Hi Marta, our customers who build log splitters and small loading cranes want a hand-lever directional valve from us: one lever that runs a double-acting cylinder out, back and stops it. When the operator lets go, it has to return to stop by itself and shut off all four lines, because the same pump feeds other valves. A slow creep is acceptable, since loads get propped for longer stops. He also has to inch a heavy load, so the flow should build up over at least 10 mm of handle travel.

The pump gives 40 L/min with its relief valve at 210 bar. The return line can see 60 bar. I don't want to lose more than 10 bar through the valve in either direction of flow. Hoses are G1/2 (ISO 228) with bonded washers, pump and tank from one side and the cylinder from the other. It works outdoors in rain and dust, from -20 °C, on mineral oil up to 70 °C. It bolts to a flat plate that we can drill to suit. Without fittings there is room for 110 mm across the ports, 190 mm lengthwise (handle not counted, lever in any position) and 260 mm up to the top of the handle. Keep it under 5 kg. Working the handle should take less than 60 N and move its end no more than 70 mm each way. People will lean on it, so 250 N at the end of its travel must do no harm.

We expect 3,000 a year and need to build it for about €70. We're an iron foundry with a machine shop. There is no money for machines dedicated to this job, and one fitter builds each valve, with no time for shimming or adjusting.

The designer's answer:

## What the oil and the hand ask for

- **Pressure:** 21 MPa on the pump and cylinder ports. I take 7 MPa on the tank port, a little over the 60 bar asked.
- **Flow:** 40 L/min through a 10 mm bore (78.5 mm²) runs at 8.5 m/s. Every passage and the open valve edge should have at least about that area.
- **Neutral:** all four ports are blocked, and the valve returns there unaided.
- **Abuse:** 250 N at mid-knob, with the lever against its stop.

## Sliding spool, open at both ends

| Question | Chosen | Alternative | Why the alternative loses |
|---|---|---|---|
| Closing element | Spool | Poppets on seats | They seal fully, but one 10 mm seat at 21 MPa needs 1.65 kN to open: 174 N at the knob through a 9.5:1 lever |
| Spool ends | Both leave the oil at 18 mm | Tail ends inside the tank oil | 6 MPa on 254 mm² pushes with 1.5 kN; no hand-sized return spring holds that |
| Centring | One preloaded spring between two cups | Two opposed springs of the same rate | With no preload, 125 N of seal friction leaves the spool 125 / (2 × 13.9) = 4.5 mm off centre |
| Passages | Cored in the casting | Drilled block | The tank bridge alone takes three drillings, each plugged; that works against €70 in a shop that has a foundry |
| Drive arm | 15.5 mm | 12 mm | The knob's top would move 71 mm each way; the limit is 70 |

## Five galleries and a 5 mm stroke

Along the bore the galleries run tank, A, pump, B, tank. Their middle lies 10 mm toward the lever. Centred in the 100 mm body, the rear tank gallery would end 2 mm from the spring chamber, leaving no room for a 4.4 mm seal groove.

Each middle land is 15 mm wide over an 8 mm gallery, so it overlaps by 3.5 mm at each side. A 5 mm stroke then opens 1.5 mm: π × 18 × 1.5 = 85 mm².

A plain edge would reach 6 mm² after 0.1 mm of spool travel, about 1 mm at the knob. With the full 210 bar across it, as when lowering the heaviest load, about 4.3 mm² already passes 40 L/min. Two notches per edge, 1.5 mm long and 0.5 mm deep, therefore open only 4 mm² over 14 mm at the knob: 0.7 × 4 mm² × √(2 × 21 MPa / 870 kg/m³) = 37 L/min. Cut 0.7 mm deep, they would pass the full flow after about 8 mm. The notches leave 2 mm of overlap at their tips.

Only the fit seals between galleries. The bore is 18 H5 and the spool is ground 6 µm smaller to h5, which gives 6 to 22 µm of play. Five fine grooves per middle land even out the pressure round the spool.

The wall between a tank gallery and gallery A is 6.5 mm at its root and stands 7 mm into the ring. As a cantilever strip at 21 MPa it sees 3 × 21 × 7² / 6.5² = 73 MPa, a quarter of the strength of GJL-300. Beside the 10 mm port drilling the wall thins locally to 4 mm, where the same sum gives 193 MPa. That spot must be worked out in full, with repeated loading, before a pressure test can prove it.

## Returning to neutral without adjustment

The spring has 2.8 mm wire, a 29 mm outside diameter and 2.5 active coils, for about 13.9 N/mm. It is squeezed from 34.5 to 23 mm at rest (160 N) and to 18 mm at full stroke (230 N); solid is 12.6 mm.

At rest one cup bears on the body and the other on the rear cover. Moving the spool either way carries one cup along while the other stays. At 5 mm the cups meet nose to nose, and that is the stop. The lengths that set neutral are held to 0.02 or 0.03 mm each and add up to 0.12 mm, so the fitter adjusts nothing.

The pack sits in a greased chamber outside the oil. The chamber breathes through a slot 8 mm wide and 6 mm deep, milled across the rear cover's joint face from the chamber's lowest point to the cover's lower edge. The slot also shows a leaking rear seal.

Water must run out of there, because ice could hold the spool open after the operator lets go. A 1.5 mm hole would hold back about 20 mm of water by surface tension. The slot holds back about 4 mm, less than its own height of 12 mm, so none stands in the chamber.

## A lever that doesn't bend the spool

The pivot is 15 mm above the spool axis and the drive pin 15.5 mm below the pivot. Over its 18.8° swing the pin rises 0.8 mm. A round eye would lift the spool's nose with it, so the eye is a slot 7 mm high.

At the stop, 250 N × 147 mm / 14.7 mm puts 2.5 kN on the spool and 2.75 kN on the pivot. The cover's lug has 48 mm² beside the pin hole: 57 MPa. Ductile iron is chosen there because a struck lever should bend something before it breaks it. The 5 mm pivot pin bends under 2.75 kN / 2 × 5.1 mm, about 580 MPa. C45 carries that only when hardened and tempered for it, so the drawing must set the hardness.

The 12 mm rod screws into the block until its shoulder clamps a thin nut. This sets its depth and stops it turning. At its spanner flats it sees up to 30 N·m / 135 mm³ = 222 MPa, with the push toward a corner of the flats.

## Iron from our foundry, steel from bar

| Piece | Material | Process | What the process asks |
|---|---|---|---|
| Body | GJL-300 | Sand cast round one core, machined, honed, painted | Draft and fillets on the bosses; control edges cut, not cast |
| Rear cover | GJL-300 | Sand cast, machined, painted | Draft from the joint face, machined screw seats |
| Lever cover | GJS-600 | Sand cast, machined, painted | Spigot, bore and seal grooves in one set-up |
| Spool | 16MnCr5 | Turned, milled, case hardened, chromed, ground | Grinding stock, soft tail thread |
| Spring cups (2) | 11SMnPb30 | Turned and parted, phosphated | Flange face and seat in one chucking |
| Spring | Spring steel | Coiled, ends ground, phosphated | Clear of solid at full stroke |
| Lever block | C45 | Milled from square bar, plated | Both cheeks reamed in line |
| Pins (2) | C45 | Turned, hardened, ground, blackened | Both ends alike |
| Rod | 42CrMo4 | Turned from bright bar, chromed | Thread reliefs |
| Knob | Bakelite | Compression moulded | Widest edge at the parting line |
| Nameplate | Aluminium 1050-H14 | Laser cut, printed | Rounded corners |

**Bought:** cover screws M8 × 25, tail screw M6 × 20 and washer, NBR O-rings and wiper, PTFE back-up rings, pin clips, locknut, taper gauge plug and shipping plugs. The spool O-rings are squeezed from 2.4 to 2.0 mm, 17%.

## Building it from the lever end

1. Screw in the gauge plug and fit the rear seal.
2. Slide the spool in tail first, so that the seal meets only a lead-in and a plain land. Stop at neutral.
3. Fit the sealed lever cover, then the block, pins and clips.
4. Put cups, spring and washer on the tail and draw them up with the tail screw. It has about 7 mm of thread engaged before the spring bears.
5. Fit the rear cover with its drain slot facing down, as its screws would let it go on any way round. Then fit the rod with its nut and knob.
6. Test, stick on the nameplate and push in the shipping plugs.

## Against the brief

| Target | Verdict |
|---|---|
| Returns to neutral with 60 bar on the return line | To be tested: about 125 N of seal friction estimated at 70 bar, against 160 N preload |
| All four lines shut in neutral | Blocked by about 2 mm of overlap at the notches; whether the leakage (below) is still a slow creep is open |
| Flow builds over 10 mm | Met by calculation: full flow takes about 14 mm, even with the full 210 bar across one edge |
| 210 bar | To be worked out, then tested: gallery wall at 73 MPa, up to 193 MPa beside the port drillings |
| Loss under 10 bar | To be tested; about 3 bar estimated |
| G1/2 ports, two per side | Met |
| Bolts to a flat plate | Met: four M8 holes in the base, 40 × 50 mm apart, 15 mm of thread |
| Rain, dust, -20 to 70 °C | Wiper, NBR seals, coated steel and the drain slot serve it; to be tested |
| 110 × 190 × 260 mm | Met: 94 × 170 × 228 mm, lever foot swung out |
| Under 5 kg | Met: about 4 kg |
| Handle under 60 N | Spring alone 23 N; about 40 N with seals and flow forces, to be tested |
| Handle end within 70 mm | Met: 55 mm each way |
| 250 N at the stop | To be tested: lug and rod hold by calculation, the pins only with the right hardness, but the rear cup's 2 mm web also bends under the tail washer, and its stress has yet to be calculated |
| €70 | Not costed, which must be done before release; cored passages, one spring, and identical cups and pins serve it |
| No dedicated machines | Not shown: ask whether the shop's present machines can hone to H5 and grind to h5 |
| No adjusting | Met: neutral falls within 0.12 mm, against 2 mm of overlap |

**Weak spots I accept:**
- **Creep.** At 21 MPa, with 30 cSt oil and the widest fit, one land edge leaks about 100 cm³/min. Hot oil or an off-centre spool multiplies that. The worst case at 70 °C must be worked out as cylinder speed and put to the buyer.
- **Rod joint.** Tightened to 18 N·m, the shoulder clamps with about 9 kN. Above about 180 N at the knob it starts to open on one side, and the thread shares the bending. With no help from the shoulder, the thread relief would see 490 MPa, which quenched and tempered steel carries.
- **Matched pair.** Spool and body can't be replaced separately.
- **Heavy lifts.** Under a 190 bar load only 20 bar is left to drive the flow. The notches then pass at most 11 L/min after 14 mm, and the rest comes within the next 3 mm or so.
- **Drain slot.** It is open to the weather, so the spring pack relies on grease and phosphate.

design.py (build123d, millimetres) builds the pieces and their assembly, and ends with product, the parts list, where each made piece names the folder of its shop programs. Its other words: bodies: what moves as one, the first standing still; joins: how the copies of a body hold; joints: a tree, each at 0 in the pose drawn; loose: taken away before the rest moves; flexible: thin and springy; stops: copies that meet at the end of a range; loops: pins that close a linkage; followers: pushed along until they touch; springs: their two ends; order: each copy with the way it comes from, and how far; show: about six seconds of the product at work; stands: false if it is held, hung or bolted down; mounted: what a wall, door or bench holds; along: threaded on before the wire is fixed; yearly: how many are made in a year; spec: the ratings, loads, sizes and flows of such a product; tolerances: datums, sizes and fits that matter, by piece.

FILE: design.py
"""Hand-lever 4/3 hydraulic directional valve: G1/2 ports, 21 MPa, 40 L/min, closed centre, spring centred; balanced spool, 7 MPa on the tank port."""
from math import asin, degrees, radians, sqrt, tan

from build123d import *


# Body, about the middle of the spool's axis
BODY_L, BODY_W, BODY_H, AXIS_Z = 100, 66, 70, 42
END, SIDE, TOP = BODY_L / 2, BODY_W / 2, BODY_H - AXIS_Z
DRAFT = 2
BOSS_L, BOSS_W, BOSS_H, BOSS_FLAT, BOSS_WAIST, BOSS_NOTCH, BOSS_FILLET = 72, 33, 14, 61, 19, 16, 3
PORT_Y = SIDE + BOSS_H
PORT_SPAN = 36
PORT_D, PORT_PITCH, PORT_DRILL, PORT_MOUTH = 20.955, 1.814, 19, 21.4  # G1/2, ISO 228
PORT_THREAD, PORT_DEPTH = 20, 23  # 15 of full thread and the tap's lead
BORE, MID, PITCH, TANK_PITCH = 18, 10, 14, 27  # honed bore with galleries T, A, P, B, T along it, P at MID
WORK, TANK = (MID - PITCH, MID + PITCH), (MID - TANK_PITCH, MID + TANK_PITCH)
GALLERY_D, GALLERY_W, CORED_W, EDGE_D = 32, 8, 5, 23  # A and B are cored narrow, and their control edges cut
DUCT_W, DUCT_T, DUCT_R = 14, 7, 3  # section of the cored passages
BRIDGE_TOP, BRIDGE_H = 22, 10  # cored passage between the tank galleries
INLET_Y, INLET_H = 21, 8  # cored passage from port P, over gallery A
PASSAGE_D, PASSAGE_END = 10, 11  # drilled from ports A and B to their galleries
BOSSES = {-1: 14, 1: MID}  # side: middle of its boss
PORTS = {  # name: side, x; each port's letter is cast above it, and left off like all lettering
    "P": (-1, BOSSES[-1] - PORT_SPAN / 2), "T": (-1, BOSSES[-1] + PORT_SPAN / 2),
    "A": (1, BOSSES[1] - PORT_SPAN / 2), "B": (1, BOSSES[1] + PORT_SPAN / 2)}
GAUGE_D, GAUGE_PITCH, GAUGE_DRILL = 7.723, 0.907, 6.6  # Rc1/16, ISO 7-1, clear of both port seats; its taper is left off
GAUGE_PLUG, GAUGE_SINK, GAUGE_THREAD, GAUGE_DEPTH = 7, 0.5, 12, 21  # opens the bend of the P passage for flushing and the works' test; the plug ends under the face
CHAMBER_D, REAR_DEPTH = 32, 17  # dry spring chamber
REGISTER_D, REGISTER_DEPTH = 28, 4  # centres the lever cover
RING_BORE, CORD, RECESS_W, RECESS_DEPTH = 35, 2.5, 3.3, 2  # the lever cover's O-ring and its groove
RECESS_D = RING_BORE + 2 * CORD
SEAL_BORE, SEAL_CORD, GLAND_D, GLAND_W, BACKUP_T = 17.8, 2.4, 22, 4.4, 1.25  # both spool seals, JIS P18 with a back-up ring
REAR_GLAND_X = -26  # inner wall of the rear seal's groove
SCREW_D, SCREW_PITCH, SCREW_SPAN = 8, 1.25, 40
SCREW_L, SCREW_DRILL, SCREW_THREAD, SCREW_DEPTH = 25, 6.8, 20, 24
FOOT_SPAN, FOOT_THREAD, FOOT_DEPTH = (40, 50), 15, 19  # four M8 holes in the base
PLATE_L, PLATE_W, PLATE_T, PLATE_R = 44, 19, 0.5, 1

# Covers, outward from their joint faces
COVER_W, COVER_R, FLANGE_T, CORNER_R, BLEND = 56, 8, 11.5, 9, 1.5
SEAT_D, SEAT_Z, SCREW_HOLE = 16, 10, 9
REAR_T, FRONT_T = 17, 15  # the lever cover is two millimetres thinner, so that the block swings clear
DRAIN_W, DRAIN_DEPTH = 8, 6  # slot in the rear cover's joint face: the spring chamber breathes and drains here, and a worn seal shows
POCKET_DEPTH, HEAD_ROOM_D, HEAD_ROOM_DEPTH = 9, 16, 14
SPIGOT_D, SPIGOT_L, STEM_BORE = REGISTER_D - 0.02, 3.5, 18.2  # the front seal's groove begins at the joint face
WIPER_D, WIPER_W, WIPER_H, WIPER_Z, WIPER_MOUTH = 24, 4, 4.8, 6.5, 20.5  # groove to ISO 6195 C
LUG_R, LUG_W, LUG_NOSE, LUG_BLEND = 4.5, 12, 4, 1.5

# Centring pack: greased, outside the oil; the cups meet at full stroke
STROKE = 5
CUP_D, CUP_BARREL, CUP_BORE, CUP_HOLE, CUP_FLANGE, CUP_WEB, CUP_LEAD = 30, 22.5, 18.5, 9.4, 1.5, 2, 0.3
PACK_FRONT, PACK_REAR = REAR_DEPTH - END, -END - POCKET_DEPTH
CUP_L = (PACK_FRONT - PACK_REAR - STROKE) / 2
CUP_SEAT = CUP_L - CUP_WEB
SHOULDER_X, TAIL_X = PACK_FRONT - CUP_SEAT, PACK_REAR + CUP_SEAT
SPRING_D, SPRING_WIRE, SPRING_COILS, SPRING_FREE = 29, 2.8, 2.5, 34.5
SPRING_L = PACK_FRONT - PACK_REAR - 2 * CUP_FLANGE
TAIL_SCREW_D, TAIL_SCREW_L, WASHER_T = 6, 20, 1.6  # long enough to start with the spring free
TAIL_DRILL, TAIL_THREAD, TAIL_DEPTH = 5, 22, 25

# Spool: two lands cover A and B; both end lands leave the oil at one diameter, so no port's pressure pushes it
SPOOL_D = BORE - 0.006  # only the fit seals between galleries, so each spool is matched to its honed bore
NECK_D, NECK_R, NOSE_D, TAIL_D, TIP_CHAMFER, LEAD_IN = 12, 1.5, 12, 9, 0.4, (1.5, 0.6)
OVERLAP, NOTCH_D, NOTCH_L = 2, 5, 1.5  # past the overlap, two metering notches open 4 mm2 before the whole edge
LAND_W = GALLERY_W + 2 * (OVERLAP + NOTCH_L)
END_LAND, NOSE_X = 30.5, 69  # from MID to each end land, and where the front one ends
EDGES = [x + way * LAND_W / 2 for x in WORK for way in (-1, 1)]
LANDS = [(SHOULDER_X, MID - END_LAND), EDGES[:2], EDGES[2:], (MID + END_LAND, NOSE_X)]
NOTCH_Y = BORE / 2 + sqrt(NOTCH_D**2 / 4 - NOTCH_L**2)
GROOVE_W, GROOVE_DEPTH, GROOVE_PITCH = 0.5, 0.4, 2.5  # the outer grooves of a land lie in its overlaps
GROOVES = [x + k * GROOVE_PITCH for x in WORK for k in range(-2, 3)]
EYE_W, EYE_H, EYE_END = 5.1, 7, 7

# Lever, about its pivot
PIVOT_X, PIVOT_RISE, ARM = 78, 15, 15.5
SWING = degrees(asin(STROKE / ARM))
STEM_END, LUG_TOP = PIVOT_X + EYE_END, PIVOT_X - END + LUG_R
BLOCK_W, BLOCK_X, BLOCK_TOP, BLOCK_FOOT = 20, 4, 16, -34
BLOCK_BACK, BLOCK_FRONT = BLOCK_X - BLOCK_W / 2, BLOCK_X + BLOCK_W / 2
FORK_W, FORK_TOP, FORK_BACK_TOP = 12.5, 5.5, 8
HEEL_H, HEEL_ANGLE = 17, 30  # a bevel that clears the cover
HEEL_W = HEEL_H * tan(radians(HEEL_ANGLE))
PIN_D, PIN_PLAY, PIN_L, CLIP_BORE, CLIP_D, CLIP_T = 5, 0.03, 25, 4, 9, 0.7  # pivot and drive pin are alike
CLIP_Y, CLIP_GROOVE = BLOCK_W / 2 + 0.25, CLIP_T + 0.05
ROD_D, ROD_L, ROD_THREAD, NUT_H = 12, 141, 10, 5
ROD_FOOT, FOOT_RELIEF = 15, (8.7, 2)  # the shoulder is drawn down on the nut: it sets the depth and takes the bending
FLATS_AF, FLATS_Z, FLATS_L, FLATS_TURN = 10, 21, 6, -45  # spanner flats; they face wherever the thread leaves them
ROD_FINE, ROD_COARSE, ROD_HEAD, ROD_RELIEF = 1, 1.5, 24, (7.6, 3)  # M10 x 1 in the block and M10 in the knob
KNOB_L, KNOB_FOOT, KNOB_D, KNOB_TOP, KNOB_BEVEL = 48, 16, 24, 19, 3
KNOB_BAND, KNOB_STEP = 10, 0.3
KNOB_THREAD, KNOB_CORE, KNOB_DEPTH = 25, 8, 40

# Shipping plugs, pushed in, and pulled out before the valve is piped
CAP_D, CAP_RIM, CAP_BORE = 24, 2, 17
CAP_L, CAP_FLOOR, CAP_TAPER = 9, 1.5, 3

LOW, HIGH = (Align.CENTER, Align.CENTER, Align.MIN), (Align.CENTER, Align.CENTER, Align.MAX)


def turned(*outline):
    """A solid of revolution about z, from its (radius, z) corners."""
    with BuildPart() as solid:
        with BuildSketch(Plane.XZ):
            with BuildLine():
                Polyline(*outline, close=True)
            make_face()
        revolve(axis=Axis.Z)
    return solid.part


def tapped(d, drill, thread, depth):
    """A blind tapped hole below z = 0, with the drill's point."""
    return turned((0, 0), (d / 2, 0), (d / 2, -thread), (drill / 2, -thread), (drill / 2, -depth), (0, -depth - 0.18 * drill))


def side_plane(side, y):
    return Plane((0, side * y, 0), x_dir=(1, 0, 0), z_dir=(0, side, 0))


def end_plane(way, x):
    return Plane((way * x, 0, 0), x_dir=(0, way, 0), z_dir=(way, 0, 0))


def cast_boss(stock=0):
    """The figure-eight port boss, on a skin of the wall that it blends into."""
    with BuildPart() as boss:
        Box(BOSS_L + 10, BOSS_W + 10, 1, align=HIGH)
        with BuildSketch() as outline:
            with BuildLine():
                Polyline((BOSS_FLAT / 2, BOSS_W / 2), (BOSS_NOTCH / 2, BOSS_W / 2), (0, BOSS_WAIST / 2))
                mirror(about=Plane.XZ)
                ThreePointArc((BOSS_FLAT / 2, BOSS_W / 2), (BOSS_L / 2, 0), (BOSS_FLAT / 2, -BOSS_W / 2))
                mirror(about=Plane.YZ)
            make_face()
            fillet(outline.vertices(), 5)
        extrude(amount=BOSS_H + stock, taper=DRAFT)
        fillet(boss.faces().filter_by(Plane.XY).sort_by(Axis.Z)[1].inner_wires()[0].edges(), BOSS_FILLET)
    return boss.part


def cored_galleries():
    """The five galleries, the tank bridge and the passages to P and T, as the sand core leaves them."""
    t, low, far = DUCT_T / 2, -BRIDGE_TOP - BRIDGE_H, -INLET_Y - INLET_H
    first, last = PORTS["P"][1] - DUCT_W / 2, BOSSES[-1] + t
    with BuildPart() as bridge:
        with BuildSketch(Plane.XZ) as outline:
            Polygon((TANK[0] - t, 0), (TANK[0] - t, low), (TANK[1] + t, low), (TANK[1] + t, 0), (TANK[1] - t, 0),
                    (TANK[1] - t, -BRIDGE_TOP), (TANK[0] + t, -BRIDGE_TOP), (TANK[0] + t, 0), align=None)
            fillet(outline.vertices().group_by(Axis.Y)[0], 8)
            fillet(outline.vertices().filter_by(lambda v: abs(v.Y + BRIDGE_TOP) < 0.01), DUCT_R)
        extrude(amount=DUCT_W / 2, both=True)
        fillet(bridge.edges().filter_by(lambda e: abs(e.center().Y) > 1 and e.center().Z < -1), DUCT_R)
    with BuildPart() as core:
        with BuildSketch() as outline:
            Polygon((MID - t, 0), (MID - t, -INLET_Y), (first, -INLET_Y), (first, far), (last, far), (last, -INLET_Y),
                    (MID + t, -GALLERY_D / 2), (MID + t, 0), align=None)
            Polygon((TANK[1] - t, 0), (TANK[1] - t, far), (TANK[1] + t, far), (TANK[1] + t, 0), align=None)
            fillet(outline.vertices().filter_by(lambda v: v.Y < -1), DUCT_R + 0.2)
        extrude(amount=DUCT_W / 2, both=True)
        fillet(core.edges().filter_by(lambda e: abs(e.center().Z) > 1 and e.center().Y < -1), DUCT_R)
        with BuildSketch():
            with Locations(*[(x, 0) for x in (MID, *TANK)]):
                RectangleRounded(GALLERY_W, GALLERY_D, 2)
            with Locations(*[(x, 0) for x in WORK]):
                RectangleRounded(CORED_W, GALLERY_D, 2)
            split(bisect_by=Plane.XZ)
        revolve(axis=Axis.X)
        add(bridge.part)
    return core.part


def make_body():
    with BuildPart() as body:
        with Locations((0, 0, TOP)):
            Box(BODY_L, BODY_W, BODY_H, align=HIGH)
        for side, x in BOSSES.items():
            add(side_plane(side, SIDE) * Pos(x, 0) * cast_boss())
        split(bisect_by=Plane.YZ.offset(END), keep=Keep.BOTTOM)
        add(cored_galleries(), mode=Mode.SUBTRACT)
        with Locations(Plane.YZ):
            Cylinder(BORE / 2, BODY_L, mode=Mode.SUBTRACT)
            with Locations(*[(0, 0, x) for x in WORK]):
                Cylinder(EDGE_D / 2, GALLERY_W, mode=Mode.SUBTRACT)
            with Locations((0, 0, REAR_GLAND_X)):
                Cylinder(GLAND_D / 2, GLAND_W, align=HIGH, mode=Mode.SUBTRACT)
        for way, d, depth in ((-1, CHAMBER_D, REAR_DEPTH), (1, REGISTER_D, REGISTER_DEPTH)):
            with Locations(end_plane(way, END)):
                Cylinder(d / 2, depth, align=HIGH, mode=Mode.SUBTRACT)
                with GridLocations(SCREW_SPAN, SCREW_SPAN, 2, 2):
                    add(tapped(SCREW_D, SCREW_DRILL, SCREW_THREAD, SCREW_DEPTH), mode=Mode.SUBTRACT)
        with BuildSketch(end_plane(1, END)):
            Circle(RECESS_D / 2)
            Circle(RECESS_D / 2 - RECESS_W, mode=Mode.SUBTRACT)
        extrude(amount=-RECESS_DEPTH, mode=Mode.SUBTRACT)
        for side, x in PORTS.values():
            with Locations(side_plane(side, PORT_Y) * Pos(x, 0)):
                CounterSinkHole(PORT_D / 2, PORT_MOUTH / 2, PORT_THREAD, 90)
                Cylinder(PORT_DRILL / 2, PORT_DEPTH, align=HIGH, mode=Mode.SUBTRACT)
        with Locations(side_plane(1, PORT_Y)), Locations(*[(x, 0) for x in WORK]):
            Cylinder(PASSAGE_D / 2, PORT_Y - PASSAGE_END, align=HIGH, mode=Mode.SUBTRACT)
        with Locations(side_plane(-1, PORT_Y) * Pos(BOSSES[-1], 0)):
            add(tapped(GAUGE_D, GAUGE_DRILL, GAUGE_THREAD, GAUGE_DEPTH), mode=Mode.SUBTRACT)
        with Locations(Plane((0, 0, -AXIS_Z), z_dir=(0, 0, -1), x_dir=(1, 0, 0))), GridLocations(*FOOT_SPAN, 2, 2):
            add(tapped(SCREW_D, SCREW_DRILL, FOOT_THREAD, FOOT_DEPTH), mode=Mode.SUBTRACT)
    return body.part


def cast_cover(thickness):
    """A square plate with a recess for each screw head, as cast."""
    with BuildPart() as cover:
        with BuildSketch():
            RectangleRounded(COVER_W, COVER_W, COVER_R)
        extrude(amount=thickness, taper=DRAFT)
        with BuildPart(mode=Mode.SUBTRACT) as recesses:
            with BuildSketch(Plane.XY.offset(FLANGE_T)), GridLocations(SCREW_SPAN + 2 * CORNER_R, SCREW_SPAN + 2 * CORNER_R, 2, 2):
                RectangleRounded(4 * CORNER_R, 4 * CORNER_R, CORNER_R)
            extrude(amount=thickness, taper=-DRAFT)
            fillet(recesses.edges().group_by(Axis.Z)[0], BLEND)
        fillet(cover.edges().filter_by(GeomType.CIRCLE).filter_by(lambda e: abs(e.center().Z - FLANGE_T) < 0.01 and e.center().length > COVER_W / 2 + 5), BLEND)
    return cover.part


def screw_seats():
    with GridLocations(SCREW_SPAN, SCREW_SPAN, 2, 2) as screws:
        return [at * turned((0, 0), (SCREW_HOLE / 2, 0), (SCREW_HOLE / 2, SEAT_Z), (SEAT_D / 2, SEAT_Z), (SEAT_D / 2, REAR_T), (0, REAR_T)) for at in screws]


def make_rear_cover():
    with BuildPart() as cover:
        add(cast_cover(REAR_T))
        add(screw_seats(), mode=Mode.SUBTRACT)
        Cylinder(CHAMBER_D / 2, POCKET_DEPTH, align=LOW, mode=Mode.SUBTRACT)
        Cylinder(HEAD_ROOM_D / 2, HEAD_ROOM_DEPTH, align=LOW, mode=Mode.SUBTRACT)
        with Locations((0, -COVER_W / 2, 0)):  # down from the chamber's lowest point
            Box(DRAIN_W, COVER_W, DRAIN_DEPTH, align=LOW, mode=Mode.SUBTRACT)
    return cover.part


def make_lever_cover():
    with BuildPart() as cover:
        add(cast_cover(FRONT_T))
        with Locations((0, PIVOT_RISE, FRONT_T)):
            Box(LUG_W, 2 * LUG_R, LUG_TOP - FRONT_T, align=LOW)
        fillet(cover.faces().filter_by(Plane.XY).sort_by(Axis.Z)[-2].inner_wires()[0].edges(), LUG_BLEND)
        fillet(cover.edges().filter_by(Axis.X).group_by(Axis.Z)[-1], LUG_NOSE)
        add(screw_seats(), mode=Mode.SUBTRACT)
        Cylinder(SPIGOT_D / 2, SPIGOT_L, align=HIGH)
        chamfer(cover.edges().sort_by(Axis.Z)[0], 0.5)
        Hole(STEM_BORE / 2)
        Cylinder(GLAND_D / 2, GLAND_W, align=LOW, mode=Mode.SUBTRACT)
        with Locations((0, 0, WIPER_Z)):
            Cylinder(WIPER_D / 2, WIPER_W, align=LOW, mode=Mode.SUBTRACT)
            Cylinder(WIPER_MOUTH / 2, FRONT_T, align=LOW, mode=Mode.SUBTRACT)
        with Locations(Plane.YZ * Pos(PIVOT_RISE, PIVOT_X - END)):
            Hole(PIN_D / 2)
    return cover.part


def make_spool():
    r, (run, rise) = SPOOL_D / 2, LEAD_IN
    necks = [p for (_, a), (b, _) in zip(LANDS, LANDS[1:]) for p in ((r, a), (NECK_D / 2, a), (NECK_D / 2, b), (r, b))]
    with BuildPart() as spool:
        add(turned((0, TAIL_X), (TAIL_D / 2, TAIL_X), (TAIL_D / 2, SHOULDER_X), (r - rise, SHOULDER_X), (r, SHOULDER_X + run), *necks,
                   (r, NOSE_X - run), (r - rise, NOSE_X), (NOSE_D / 2, NOSE_X), (NOSE_D / 2, STEM_END), (0, STEM_END)))
        roots = spool.edges().filter_by(GeomType.CIRCLE).filter_by(lambda e: e.radius < NECK_D / 2 + 0.01).sort_by(Axis.Z)
        fillet(roots[2:-1], NECK_R)
        tips = spool.edges().filter_by(GeomType.CIRCLE).sort_by(Axis.Z)
        chamfer([tips[0], tips[-1]], TIP_CHAMFER)
        with BuildSketch(Plane.XZ), Locations(*[(r, z) for z in GROOVES]):  # pressure-balancing grooves
            Rectangle(2 * GROOVE_DEPTH, GROOVE_W)
        revolve(axis=Axis.Z, mode=Mode.SUBTRACT)
        with BuildSketch(Plane.YZ):
            with Locations(*[(side * NOTCH_Y, z) for z in EDGES for side in (-1, 1)]):
                Circle(NOTCH_D / 2)
            with Locations((0, PIVOT_X)):  # the drive pin rides up and down in this eye
                SlotOverall(EYE_H, EYE_W)
        extrude(amount=r, both=True, mode=Mode.SUBTRACT)
        add(Pos(0, 0, TAIL_X) * Rot(180, 0, 0) * tapped(TAIL_SCREW_D, TAIL_DRILL, TAIL_THREAD, TAIL_DEPTH), mode=Mode.SUBTRACT)
    return spool.part


def make_spring_cup():
    with BuildPart() as cup:
        Cylinder(CUP_D / 2, CUP_FLANGE, align=LOW)
        Cylinder(CUP_BARREL / 2, CUP_L, align=LOW)
        chamfer(cup.edges().sort_by(Axis.Z)[-1], 0.5)
        Cylinder(CUP_BORE / 2, CUP_SEAT, align=LOW, mode=Mode.SUBTRACT)
        Hole(CUP_HOLE / 2)
        chamfer(cup.edges().filter_by(GeomType.CIRCLE).group_by(SortBy.RADIUS)[0], CUP_LEAD)
    return cup.part


def make_lever_block():
    with BuildPart() as block:
        with BuildSketch(Plane.XZ):
            Polygon((BLOCK_BACK, BLOCK_TOP), (BLOCK_BACK, BLOCK_FOOT + HEEL_H), (BLOCK_BACK + HEEL_W, BLOCK_FOOT),
                    (BLOCK_FRONT, BLOCK_FOOT), (BLOCK_FRONT, BLOCK_TOP), align=None)
            with Locations((0, 0), (0, -ARM)):
                Circle(PIN_D / 2, mode=Mode.SUBTRACT)
        extrude(amount=BLOCK_W / 2, both=True)
        with BuildSketch(Plane.XZ):
            Polygon((BLOCK_BACK, FORK_BACK_TOP), (BLOCK_BACK, BLOCK_FOOT), (BLOCK_FRONT, BLOCK_FOOT), (BLOCK_FRONT, FORK_TOP), (0, FORK_TOP), align=None)
        extrude(amount=FORK_W / 2, both=True, mode=Mode.SUBTRACT)
        with Locations((BLOCK_X, 0, BLOCK_TOP)):
            Hole(ROD_THREAD / 2)
    return block.part


def make_lever_pin():
    with BuildPart() as pin:
        Cylinder((PIN_D - PIN_PLAY) / 2, PIN_L)
        chamfer(pin.edges().filter_by(GeomType.CIRCLE), 0.4)
        with BuildSketch(Plane.XZ), Locations((PIN_D / 2, 0)), GridLocations(0, 2 * CLIP_Y + CLIP_GROOVE, 1, 2):
            Rectangle(PIN_D - CLIP_BORE, CLIP_GROOVE)  # grooves to DIN 6799
        revolve(axis=Axis.Z, mode=Mode.SUBTRACT)
    return pin.part


def make_lever_rod():
    r, t, neck, shoulder = ROD_D / 2, ROD_THREAD / 2, ROD_RELIEF[0] / 2, ROD_L - ROD_HEAD
    root, width = FOOT_RELIEF
    with BuildPart() as rod:
        add(turned((0, 0), (t - 0.8, 0), (t, 0.8), (t, ROD_FOOT), (r, ROD_FOOT), (r, shoulder), (neck, shoulder),
                   (neck, shoulder + ROD_RELIEF[1]), (t, shoulder + ROD_RELIEF[1]), (t, ROD_L - 1.2), (t - 1.2, ROD_L), (0, ROD_L)))
        with BuildSketch(Plane.XZ), Locations((root / 2 + width, ROD_FOOT - width / 2)):  # round thread relief
            SlotOverall(2 * width, width)
        revolve(axis=Axis.Z, mode=Mode.SUBTRACT)
        with Locations((0, 0, FLATS_Z)), GridLocations(FLATS_AF + r, 0, 2, 1):
            Box(r, ROD_D, FLATS_L, align=LOW, mode=Mode.SUBTRACT)
    return rod.part


def make_knob():
    widest = KNOB_L - KNOB_BEVEL
    band = widest - KNOB_BAND
    r = (KNOB_FOOT + (KNOB_D - KNOB_FOOT) * band / widest) / 2
    with BuildPart() as knob:
        add(turned((0, 0), (KNOB_FOOT / 2, 0), (r - KNOB_STEP, band - KNOB_STEP), (r, band), (KNOB_D / 2, widest), (KNOB_TOP / 2, KNOB_L), (0, KNOB_L)))
        fillet(knob.edges().filter_by(GeomType.CIRCLE).sort_by(Axis.Z)[::4], 1)
        Cylinder(ROD_THREAD / 2, KNOB_THREAD, align=LOW, mode=Mode.SUBTRACT)
        with Locations((0, 0, KNOB_THREAD)):
            Cone(KNOB_CORE / 2, KNOB_CORE / 2 - 0.4, KNOB_DEPTH - KNOB_THREAD, align=LOW, mode=Mode.SUBTRACT)
    return knob.part


def make_shipping_plug():
    with BuildPart() as plug:
        Cylinder(CAP_D / 2, CAP_RIM, align=LOW)
        with BuildSketch():
            Circle(PORT_D / 2)  # it wedges on the thread's crests, and is drawn like them at the major diameter
        extrude(amount=-CAP_L, taper=CAP_TAPER)
        with BuildSketch(Plane.XY.offset(CAP_RIM)):
            Circle(CAP_BORE / 2)
        extrude(amount=CAP_FLOOR - CAP_L - CAP_RIM, taper=CAP_TAPER, mode=Mode.SUBTRACT)
        _, floor, _, rim = plug.edges().filter_by(GeomType.CIRCLE).group_by(Axis.Z)
        fillet([*floor, *rim], 0.4)
    return plug.part


def make_nameplate():
    with BuildPart() as plate:
        with BuildSketch():
            RectangleRounded(PLATE_L, PLATE_W, PLATE_R)
        extrude(amount=PLATE_T)
    return plate.part


def make_ring(outer, bore, length):
    with BuildPart() as ring:
        Cylinder(outer / 2, length, align=LOW)
        Hole(bore / 2)
    return ring.part


def make_spring():
    return make_ring(SPRING_D, SPRING_D - 2 * SPRING_WIRE, SPRING_L)


def make_backup_ring():
    with BuildPart() as ring:
        add(make_ring(GLAND_D, BORE, BACKUP_T))
        with Locations((GLAND_D / 2, 0)):
            Box(GLAND_D, 0.3, GLAND_D, mode=Mode.SUBTRACT)
    return ring.part


def make_o_ring(bore, cord):
    return Torus((bore + cord) / 2, cord / 2)


def make_wiper():
    r, lip = BORE / 2, WIPER_MOUTH / 2 - 0.2
    return turned((r + 0.3, 0), (WIPER_D / 2, 0), (WIPER_D / 2, WIPER_W), (lip, WIPER_W), (r + 0.4, WIPER_H), (r - 0.3, WIPER_H), (r + 0.3, WIPER_W - 1))


def make_cap_screw(d, length, head, key):
    with BuildPart() as screw:
        Cylinder(head / 2, d, align=LOW)
        chamfer(screw.edges().sort_by(Axis.Z)[-1], d / 12)
        Cylinder(d / 2, length, align=HIGH)
        chamfer(screw.edges().sort_by(Axis.Z)[0], 0.6)
        with BuildSketch(Plane.XY.offset(d)):
            RegularPolygon(key / 2, 6, major_radius=False)
        extrude(amount=-0.55 * d, mode=Mode.SUBTRACT)
    return screw.part


def make_gauge_plug():
    with BuildPart() as plug:
        Cylinder(GAUGE_D / 2, GAUGE_PLUG, align=HIGH)  # its thread really tapers 1 in 16
        chamfer(plug.edges().filter_by(GeomType.CIRCLE), 0.5)
        with BuildSketch():
            RegularPolygon(2, 6, major_radius=False)
        extrude(amount=-4, mode=Mode.SUBTRACT)
    return plug.part


def make_locknut():
    with BuildPart() as nut:
        with BuildSketch():
            RegularPolygon(8, 6, major_radius=False)
        extrude(amount=NUT_H)
        add(turned((ROD_THREAD / 2, 0), (8, 0), (9.3, 1), (9.3, NUT_H - 1), (8, NUT_H), (ROD_THREAD / 2, NUT_H)), mode=Mode.INTERSECT)
    return nut.part


def make_clip():
    with BuildPart() as clip:
        with BuildSketch():
            Circle(CLIP_D / 2)
            Circle(CLIP_BORE / 2, mode=Mode.SUBTRACT)
            Polygon((0, -1.3), (CLIP_D / 2, -2.2), (CLIP_D / 2, 2.2), (0, 1.3), align=None, mode=Mode.SUBTRACT)
        extrude(amount=CLIP_T)
    return clip.part


if __name__ == "__main__":
    axis = Pos(0, 0, AXIS_Z)
    pivot = axis * Pos(PIVOT_X, 0, PIVOT_RISE)
    pins = [pivot, pivot * Pos(0, 0, -ARM)]
    rod = pivot * Pos(BLOCK_X, 0, BLOCK_TOP + NUT_H - ROD_FOOT) * Rot(0, 0, FLATS_TURN)
    forward = lambda x: axis * Location(end_plane(1, x))
    backward = lambda x: axis * Location(end_plane(-1, -x))
    sideways = lambda side, y: Location(side_plane(side, y))
    seats = [Pos(0, 0, SEAT_Z) * at for at in GridLocations(SCREW_SPAN, SCREW_SPAN, 2, 2)]
    glands = [backward(REAR_GLAND_X), forward(END)]
    screw, cup, plug, clip = make_cap_screw(SCREW_D, SCREW_L, 13, 6), make_spring_cup(), make_shipping_plug(), make_clip()
    assembly = Compound(children=[
        axis * make_body(),  # Body-1
        backward(-END) * make_rear_cover(),  # Rear cover-1
        forward(END) * make_lever_cover(),  # Lever cover-1
        *[end * seat * screw for end in (backward(-END), forward(END)) for seat in seats],  # Cover screw
        forward(END - RECESS_DEPTH / 2) * make_o_ring(RING_BORE, CORD),  # Cover O-ring-1
        *[at * Pos(0, 0, (GLAND_W - BACKUP_T) / 2) * make_o_ring(SEAL_BORE, SEAL_CORD) for at in glands],  # Stem O-ring
        *[at * Pos(0, 0, GLAND_W - BACKUP_T) * make_backup_ring() for at in glands],  # Back-up ring
        forward(END + WIPER_Z) * make_wiper(),  # Wiper-1
        forward(0) * make_spool(),  # Spool-1
        backward(PACK_FRONT) * cup,  # Spring cup-1
        forward(PACK_REAR) * cup,  # Spring cup-2
        forward(PACK_REAR + CUP_FLANGE) * make_spring(),  # Centring spring-1
        backward(TAIL_X) * make_ring(12, 6.4, WASHER_T),  # Tail washer-1
        backward(TAIL_X - WASHER_T) * make_cap_screw(TAIL_SCREW_D, TAIL_SCREW_L, 10, 5),  # Tail screw, thread lock-1
        pivot * make_lever_block(),  # Lever block-1
        *[at * sideways(1, 0) * make_lever_pin() for at in pins],  # Lever pin
        *[at * sideways(side, CLIP_Y) * Rot(0, 0, 180) * clip for at in pins for side in (-1, 1)],  # Pin clip
        rod * make_lever_rod(),  # Lever rod-1
        pivot * Pos(BLOCK_X, 0, BLOCK_TOP) * make_locknut(),  # Locknut-1
        rod * Pos(0, 0, ROD_L - ROD_HEAD) * make_knob(),  # Knob-1
        axis * Pos(BOSSES[-1], 0) * sideways(-1, PORT_Y - GAUGE_SINK) * make_gauge_plug(),  # Gauge plug-1
        *[axis * Pos(x, 0) * sideways(side, PORT_Y) * plug for side, x in PORTS.values()],  # Shipping plug
        Pos(0, 0, BODY_H) * make_nameplate(),  # Nameplate-1
    ])

GREY = "#aab2ba paint"
TAIL_SCREW = "Tail screw, thread lock"
X, Y, Z = [1, 0, 0], [0, 1, 0], [0, 0, 1]
thread = lambda male, d, pitch, start, end: {"male": male, "d": d, "pitch": pitch, "from": list(start), "to": list(end)}
copies = lambda name, *numbers: [f"{name}-{n}" for n in numbers]
put = lambda names, way, travel: {"put": names, "from": way, "travel": travel}
mouth = lambda port: [PORTS[port][1], PORTS[port][0] * (PORT_Y - PORT_THREAD), AXIS_Z]
flow = lambda a, b, angle, bar: {"of": "mineral oil", "bar": bar, "in": mouth(a), "out": mouth(b), "open": {"lever": angle}, "shut": {"lever": 0}, "bore": PASSAGE_D}
fit = lambda d, z, size, **more: {"at": [d / 2, 0, z], "size": size, **more}
step = lambda d, z, place: {"at": [d / 2, 0, z], "place": place}

product = {
    "name": "Hand-lever hydraulic directional valve",
    "yearly": 3000,
    "pieces": {
        "Body": {"folder": "body", "material": "cast iron GJL-300", "finish": GREY, "threads": [
            thread(False, PORT_D, PORT_PITCH, (x, side * PORT_Y, 0), (x, side * (PORT_Y - PORT_THREAD), 0)) for side, x in PORTS.values()]},
        "Rear cover": {"folder": "rear_cover", "material": "cast iron GJL-300", "finish": GREY},
        "Lever cover": {"folder": "lever_cover", "material": "ductile iron GJS-600", "finish": GREY},
        "Spool": {"folder": "spool", "material": "case-hardening steel 16MnCr5", "finish": "chrome"},
        "Spring cup": {"folder": "spring_cup", "material": "free-cutting steel 11SMnPb30", "finish": "blackened steel"},
        "Centring spring": {"folder": "centring_spring", "material": "spring steel", "finish": "blackened steel"},
        "Lever block": {"folder": "lever_block", "material": "steel C45", "finish": "chrome", "threads": [
            thread(False, ROD_THREAD, ROD_FINE, (BLOCK_X, 0, BLOCK_TOP), (BLOCK_X, 0, FORK_TOP))]},
        "Lever pin": {"folder": "lever_pin", "material": "steel C45", "finish": "blackened steel"},
        "Lever rod": {"folder": "lever_rod", "material": "alloy steel 42CrMo4", "finish": "chrome", "threads": [
            thread(True, ROD_THREAD, ROD_FINE, (0, 0, 0), (0, 0, ROD_FOOT - FOOT_RELIEF[1])),
            thread(True, ROD_THREAD, ROD_COARSE, (0, 0, ROD_L), (0, 0, ROD_L - ROD_HEAD + ROD_RELIEF[1]))]},
        "Knob": {"folder": "knob", "material": "bakelite", "finish": "black plastic", "threads": [
            thread(False, ROD_THREAD, ROD_COARSE, (0, 0, 0), (0, 0, KNOB_THREAD))]},
        "Nameplate": {"folder": "nameplate", "material": "aluminium 1050-H14", "finish": "#2f5fd0 paint"},
        "Cover screw": {"bought": f"ISO4762 M{SCREW_D}x{SCREW_L}", "finish": GREY},
        TAIL_SCREW: {"bought": f"ISO4762 M{TAIL_SCREW_D}x{TAIL_SCREW_L}"},
        "Tail washer": {"bought": f"ISO7089 M{TAIL_SCREW_D}"},
        "Cover O-ring": {"bought": f"ORING {RING_BORE}x{CORD}", "material": "rubber NBR"},
        "Stem O-ring": {"bought": f"ORING {SEAL_BORE}x{SEAL_CORD}", "material": "rubber NBR"},
        "Back-up ring": {"bought": f"split PTFE back-up ring {BORE} x {GLAND_D} x {BACKUP_T}", "material": "PTFE", "finish": "white plastic", "flexible": True},
        "Wiper": {"bought": f"snap-in rod wiper {BORE} x {WIPER_D} x {WIPER_H}", "material": "rubber NBR", "finish": "black rubber"},
        "Pin clip": {"bought": f"DIN6799 {CLIP_BORE}", "finish": "zinc steel"},
        "Locknut": {"bought": f"ISO 8675 thin nut M{ROD_THREAD}x{ROD_FINE}", "material": "steel", "finish": "chrome", "threads": [
            thread(False, ROD_THREAD, ROD_FINE, (0, 0, 0), (0, 0, NUT_H))]},
        "Gauge plug": {"bought": "R1/16 taper socket pressure plug, with thread sealant", "material": "steel", "finish": GREY, "threads": [
            thread(True, GAUGE_D, GAUGE_PITCH, (0, 0, 0), (0, 0, -GAUGE_PLUG))]},
        "Shipping plug": {"bought": "push-in taper dust plug for G1/2", "material": "LDPE", "finish": "#a3161c plastic"}},
    "bodies": {
        "frame": ["Body-1"],
        # Both pins are free to turn in their holes; they are taken to swing with the block
        "lever": ["Lever block-1", *copies("Lever pin", 1, 2), *copies("Pin clip", 1, 2, 3, 4), "Lever rod-1", "Locknut-1", "Knob-1"],
        "spool": ["Spool-1", "Tail washer-1", f"{TAIL_SCREW}-1"],
        "front cup": ["Spring cup-1"],
        "rear cup": ["Spring cup-2"],
        **{f"plug {port}": [f"Shipping plug-{n}"] for n, port in enumerate(PORTS, 1)}},
    # The knob is screwed on, and its glue is a thread-locking adhesive; the nameplate is self-adhesive
    "joins": [["Knob-1", "Lever rod-1", "glue"], ["Nameplate-1", "Body-1", "glue"]],
    "joints": [
        {"name": "lever", "type": "hinge", "on": "frame", "moves": "lever", "at": [PIVOT_X, 0, AXIS_Z + PIVOT_RISE], "axis": Y, "range": [-SWING, SWING]},
        {"name": "spool", "type": "slide", "on": "frame", "moves": "spool", "at": [0, 0, AXIS_Z], "axis": X, "range": [-STROKE, STROKE]},
        {"name": "front cup", "type": "slide", "on": "frame", "moves": "front cup", "at": [PACK_FRONT, 0, AXIS_Z], "axis": X, "range": [-STROKE, 0]},
        {"name": "rear cup", "type": "slide", "on": "frame", "moves": "rear cup", "at": [PACK_REAR, 0, AXIS_Z], "axis": X, "range": [0, STROKE]},
        *[{"name": f"plug {port}", "type": "slide", "on": "frame", "moves": f"plug {port}", "at": [x, side * PORT_Y, AXIS_Z], "axis": [0, side, 0],
           "range": [0, CAP_L + 1], "loose": True} for port, (side, x) in PORTS.items()]],
    "loops": [{"between": ["spool", "lever"], "type": "slot", "at": [PIVOT_X, 0, AXIS_Z + PIVOT_RISE - ARM], "axis": Y, "along": Z}],
    "followers": [{"joint": "front cup", "between": ["Spring cup-1", "Spool-1"], "toward": 1},
                  {"joint": "rear cup", "between": ["Spring cup-2", "Tail washer-1"], "toward": -1}],
    "stops": [{"joint": joint, "at": at, "between": copies("Spring cup", 1, 2)} for joint, at in (("front cup", -STROKE), ("rear cup", STROKE))],
    "springs": [{"copy": "Centring spring-1", "from": ["rear cup", [PACK_REAR + CUP_FLANGE, 0, AXIS_Z]], "to": ["front cup", [PACK_FRONT - CUP_FLANGE, 0, AXIS_Z]]}],
    "order": [
        {"put": ["Body-1"]},
        put(["Gauge plug-1"], [0, -1, 0], 15),
        put(["Stem O-ring-1"], [-1, 0, 0], 30),
        put(["Back-up ring-1"], [-1, 0, 0], 30),
        put(["Spool-1"], X, 110),  # tail first, so that only a lead-in and a plain land meet each seal
        put(["Cover O-ring-1"], X, 45),
        {"group": "lever cover", "steps": [{"put": ["Lever cover-1"]}, *[put([name], [-1, 0, 0], 20) for name in ("Wiper-1", "Back-up ring-2", "Stem O-ring-2")]]},
        put(["@lever cover"], X, 45),
        put(copies("Cover screw", 5, 6, 7, 8), X, 35),
        put(["Lever block-1"], X, 25),
        put(copies("Lever pin", 1, 2), [0, -1, 0], 30),
        put(copies("Pin clip", 1, 2, 3, 4), X, 15),
        *[put([name], [-1, 0, 0], 35) for name in ("Spring cup-1", "Centring spring-1", "Spring cup-2", "Tail washer-1", f"{TAIL_SCREW}-1", "Rear cover-1")],
        put(copies("Cover screw", 1, 2, 3, 4), [-1, 0, 0], 35),
        {"group": "handle", "steps": [{"put": ["Lever rod-1"]}, put(["Locknut-1"], [0, 0, -1], 20), put(["Knob-1"], Z, 25)]},
        put(["@handle"], Z, 15),  # tightened by its flats, until the nut is clamped between shoulder and block
        put(["Nameplate-1"], Z, 5),
        put(copies("Shipping plug", 1, 2), [0, -1, 0], 15),
        put(copies("Shipping plug", 3, 4), Y, 15)],
    "show": [{"move": {"lever": angle}, "seconds": 1.5} for angle in (SWING, 0, -SWING, 0)],
    "stands": False,
    "mounted": ["Body-1"],
    "tolerances": {
        "Body": {"general": "ISO 2768-mK", "datums": [[PACK_FRONT, 0, CUP_D / 2 - 2], [MID - PITCH / 2, 0, BORE / 2]], "features": [
            *({"at": [x, 0, BORE / 2], "size": "H5", "ra": 0.2} for x in (PACK_FRONT + 1, REAR_GLAND_X + 2, *EDGES, END - REGISTER_DEPTH - 2)),
            *({"at": [x + way * GALLERY_W / 2, 0, BORE / 2 + 1], "place": 0.08} for x in WORK for way in (-1, 1)),
            {"at": [-END, 0, TOP - 4], "place": 0.03},
            {"at": [REAR_GLAND_X - GLAND_W / 2, 0, GLAND_D / 2], "size": "H9", "position": 0.08, "ra": 1.6},
            {"at": [END - REGISTER_DEPTH / 2, 0, REGISTER_D / 2], "size": "H7", "position": 0.03}]},
        "Lever cover": {"general": "ISO 2768-mK", "datums": [[0, COVER_W / 2 - 4, 0], [0, SPIGOT_D / 2, -SPIGOT_L / 2]], "features": [
            fit(SPIGOT_D, -SPIGOT_L / 2, "h8"), fit(STEM_BORE, -SPIGOT_L / 2, "H8", position=0.04),
            fit(GLAND_D, GLAND_W / 2, "H9", position=0.05, ra=1.6),
            *({"at": [side * LUG_W / 2, PIVOT_RISE, LUG_TOP - 10], "place": 0.08} for side in (-1, 1))]},
        "Rear cover": {"general": "ISO 2768-mK", "datums": [[0, COVER_W / 2 - 4, 0]], "features": [step(CUP_D - 4, POCKET_DEPTH, 0.03)]},
        "Spring cup": {"general": "ISO 2768-fH", "datums": [[CUP_D / 2 - 2, 0, 0]], "features": [step(CUP_BORE - 4, CUP_SEAT, 0.02)]},
        "Lever block": {"general": "ISO 2768-fH"},
        "Spool": {"general": "ISO 2768-fH", "datums": [[TAIL_D / 2 + 2, 0, SHOULDER_X]], "features": [
            *(fit(SPOOL_D, z, "h5", ra=0.2) for z in (REAR_GLAND_X, *(x + k * GROOVE_PITCH / 2 for x in WORK for k in range(-5, 6, 2)), END)),
            *(step(SPOOL_D - 1.5, z, 0.05) for z in EDGES), step(TAIL_D - 2, TAIL_X, 0.02)]}},
    "spec": {
        "mates": [["Body-1", "G1/2 port", [x, side * PORT_Y, AXIS_Z], [0, side, 0]] for side, x in PORTS.values()],
        "work": [{"drive": "lever", "by": "hand", "out": "spool", "travel": 2 * STROKE, "newtons": 100}],
        "grams": 4000,
        "loads": [{"in": "Body-1", "bar": 210}, {"in": "Lever cover-1", "bar": 70}, {"joint": "lever", "newtons": 250}],
        "flows": [flow("P", "A", SWING, 210), flow("B", "T", SWING, 210), flow("P", "B", -SWING, 210), flow("A", "T", -SWING, 210)]},
}
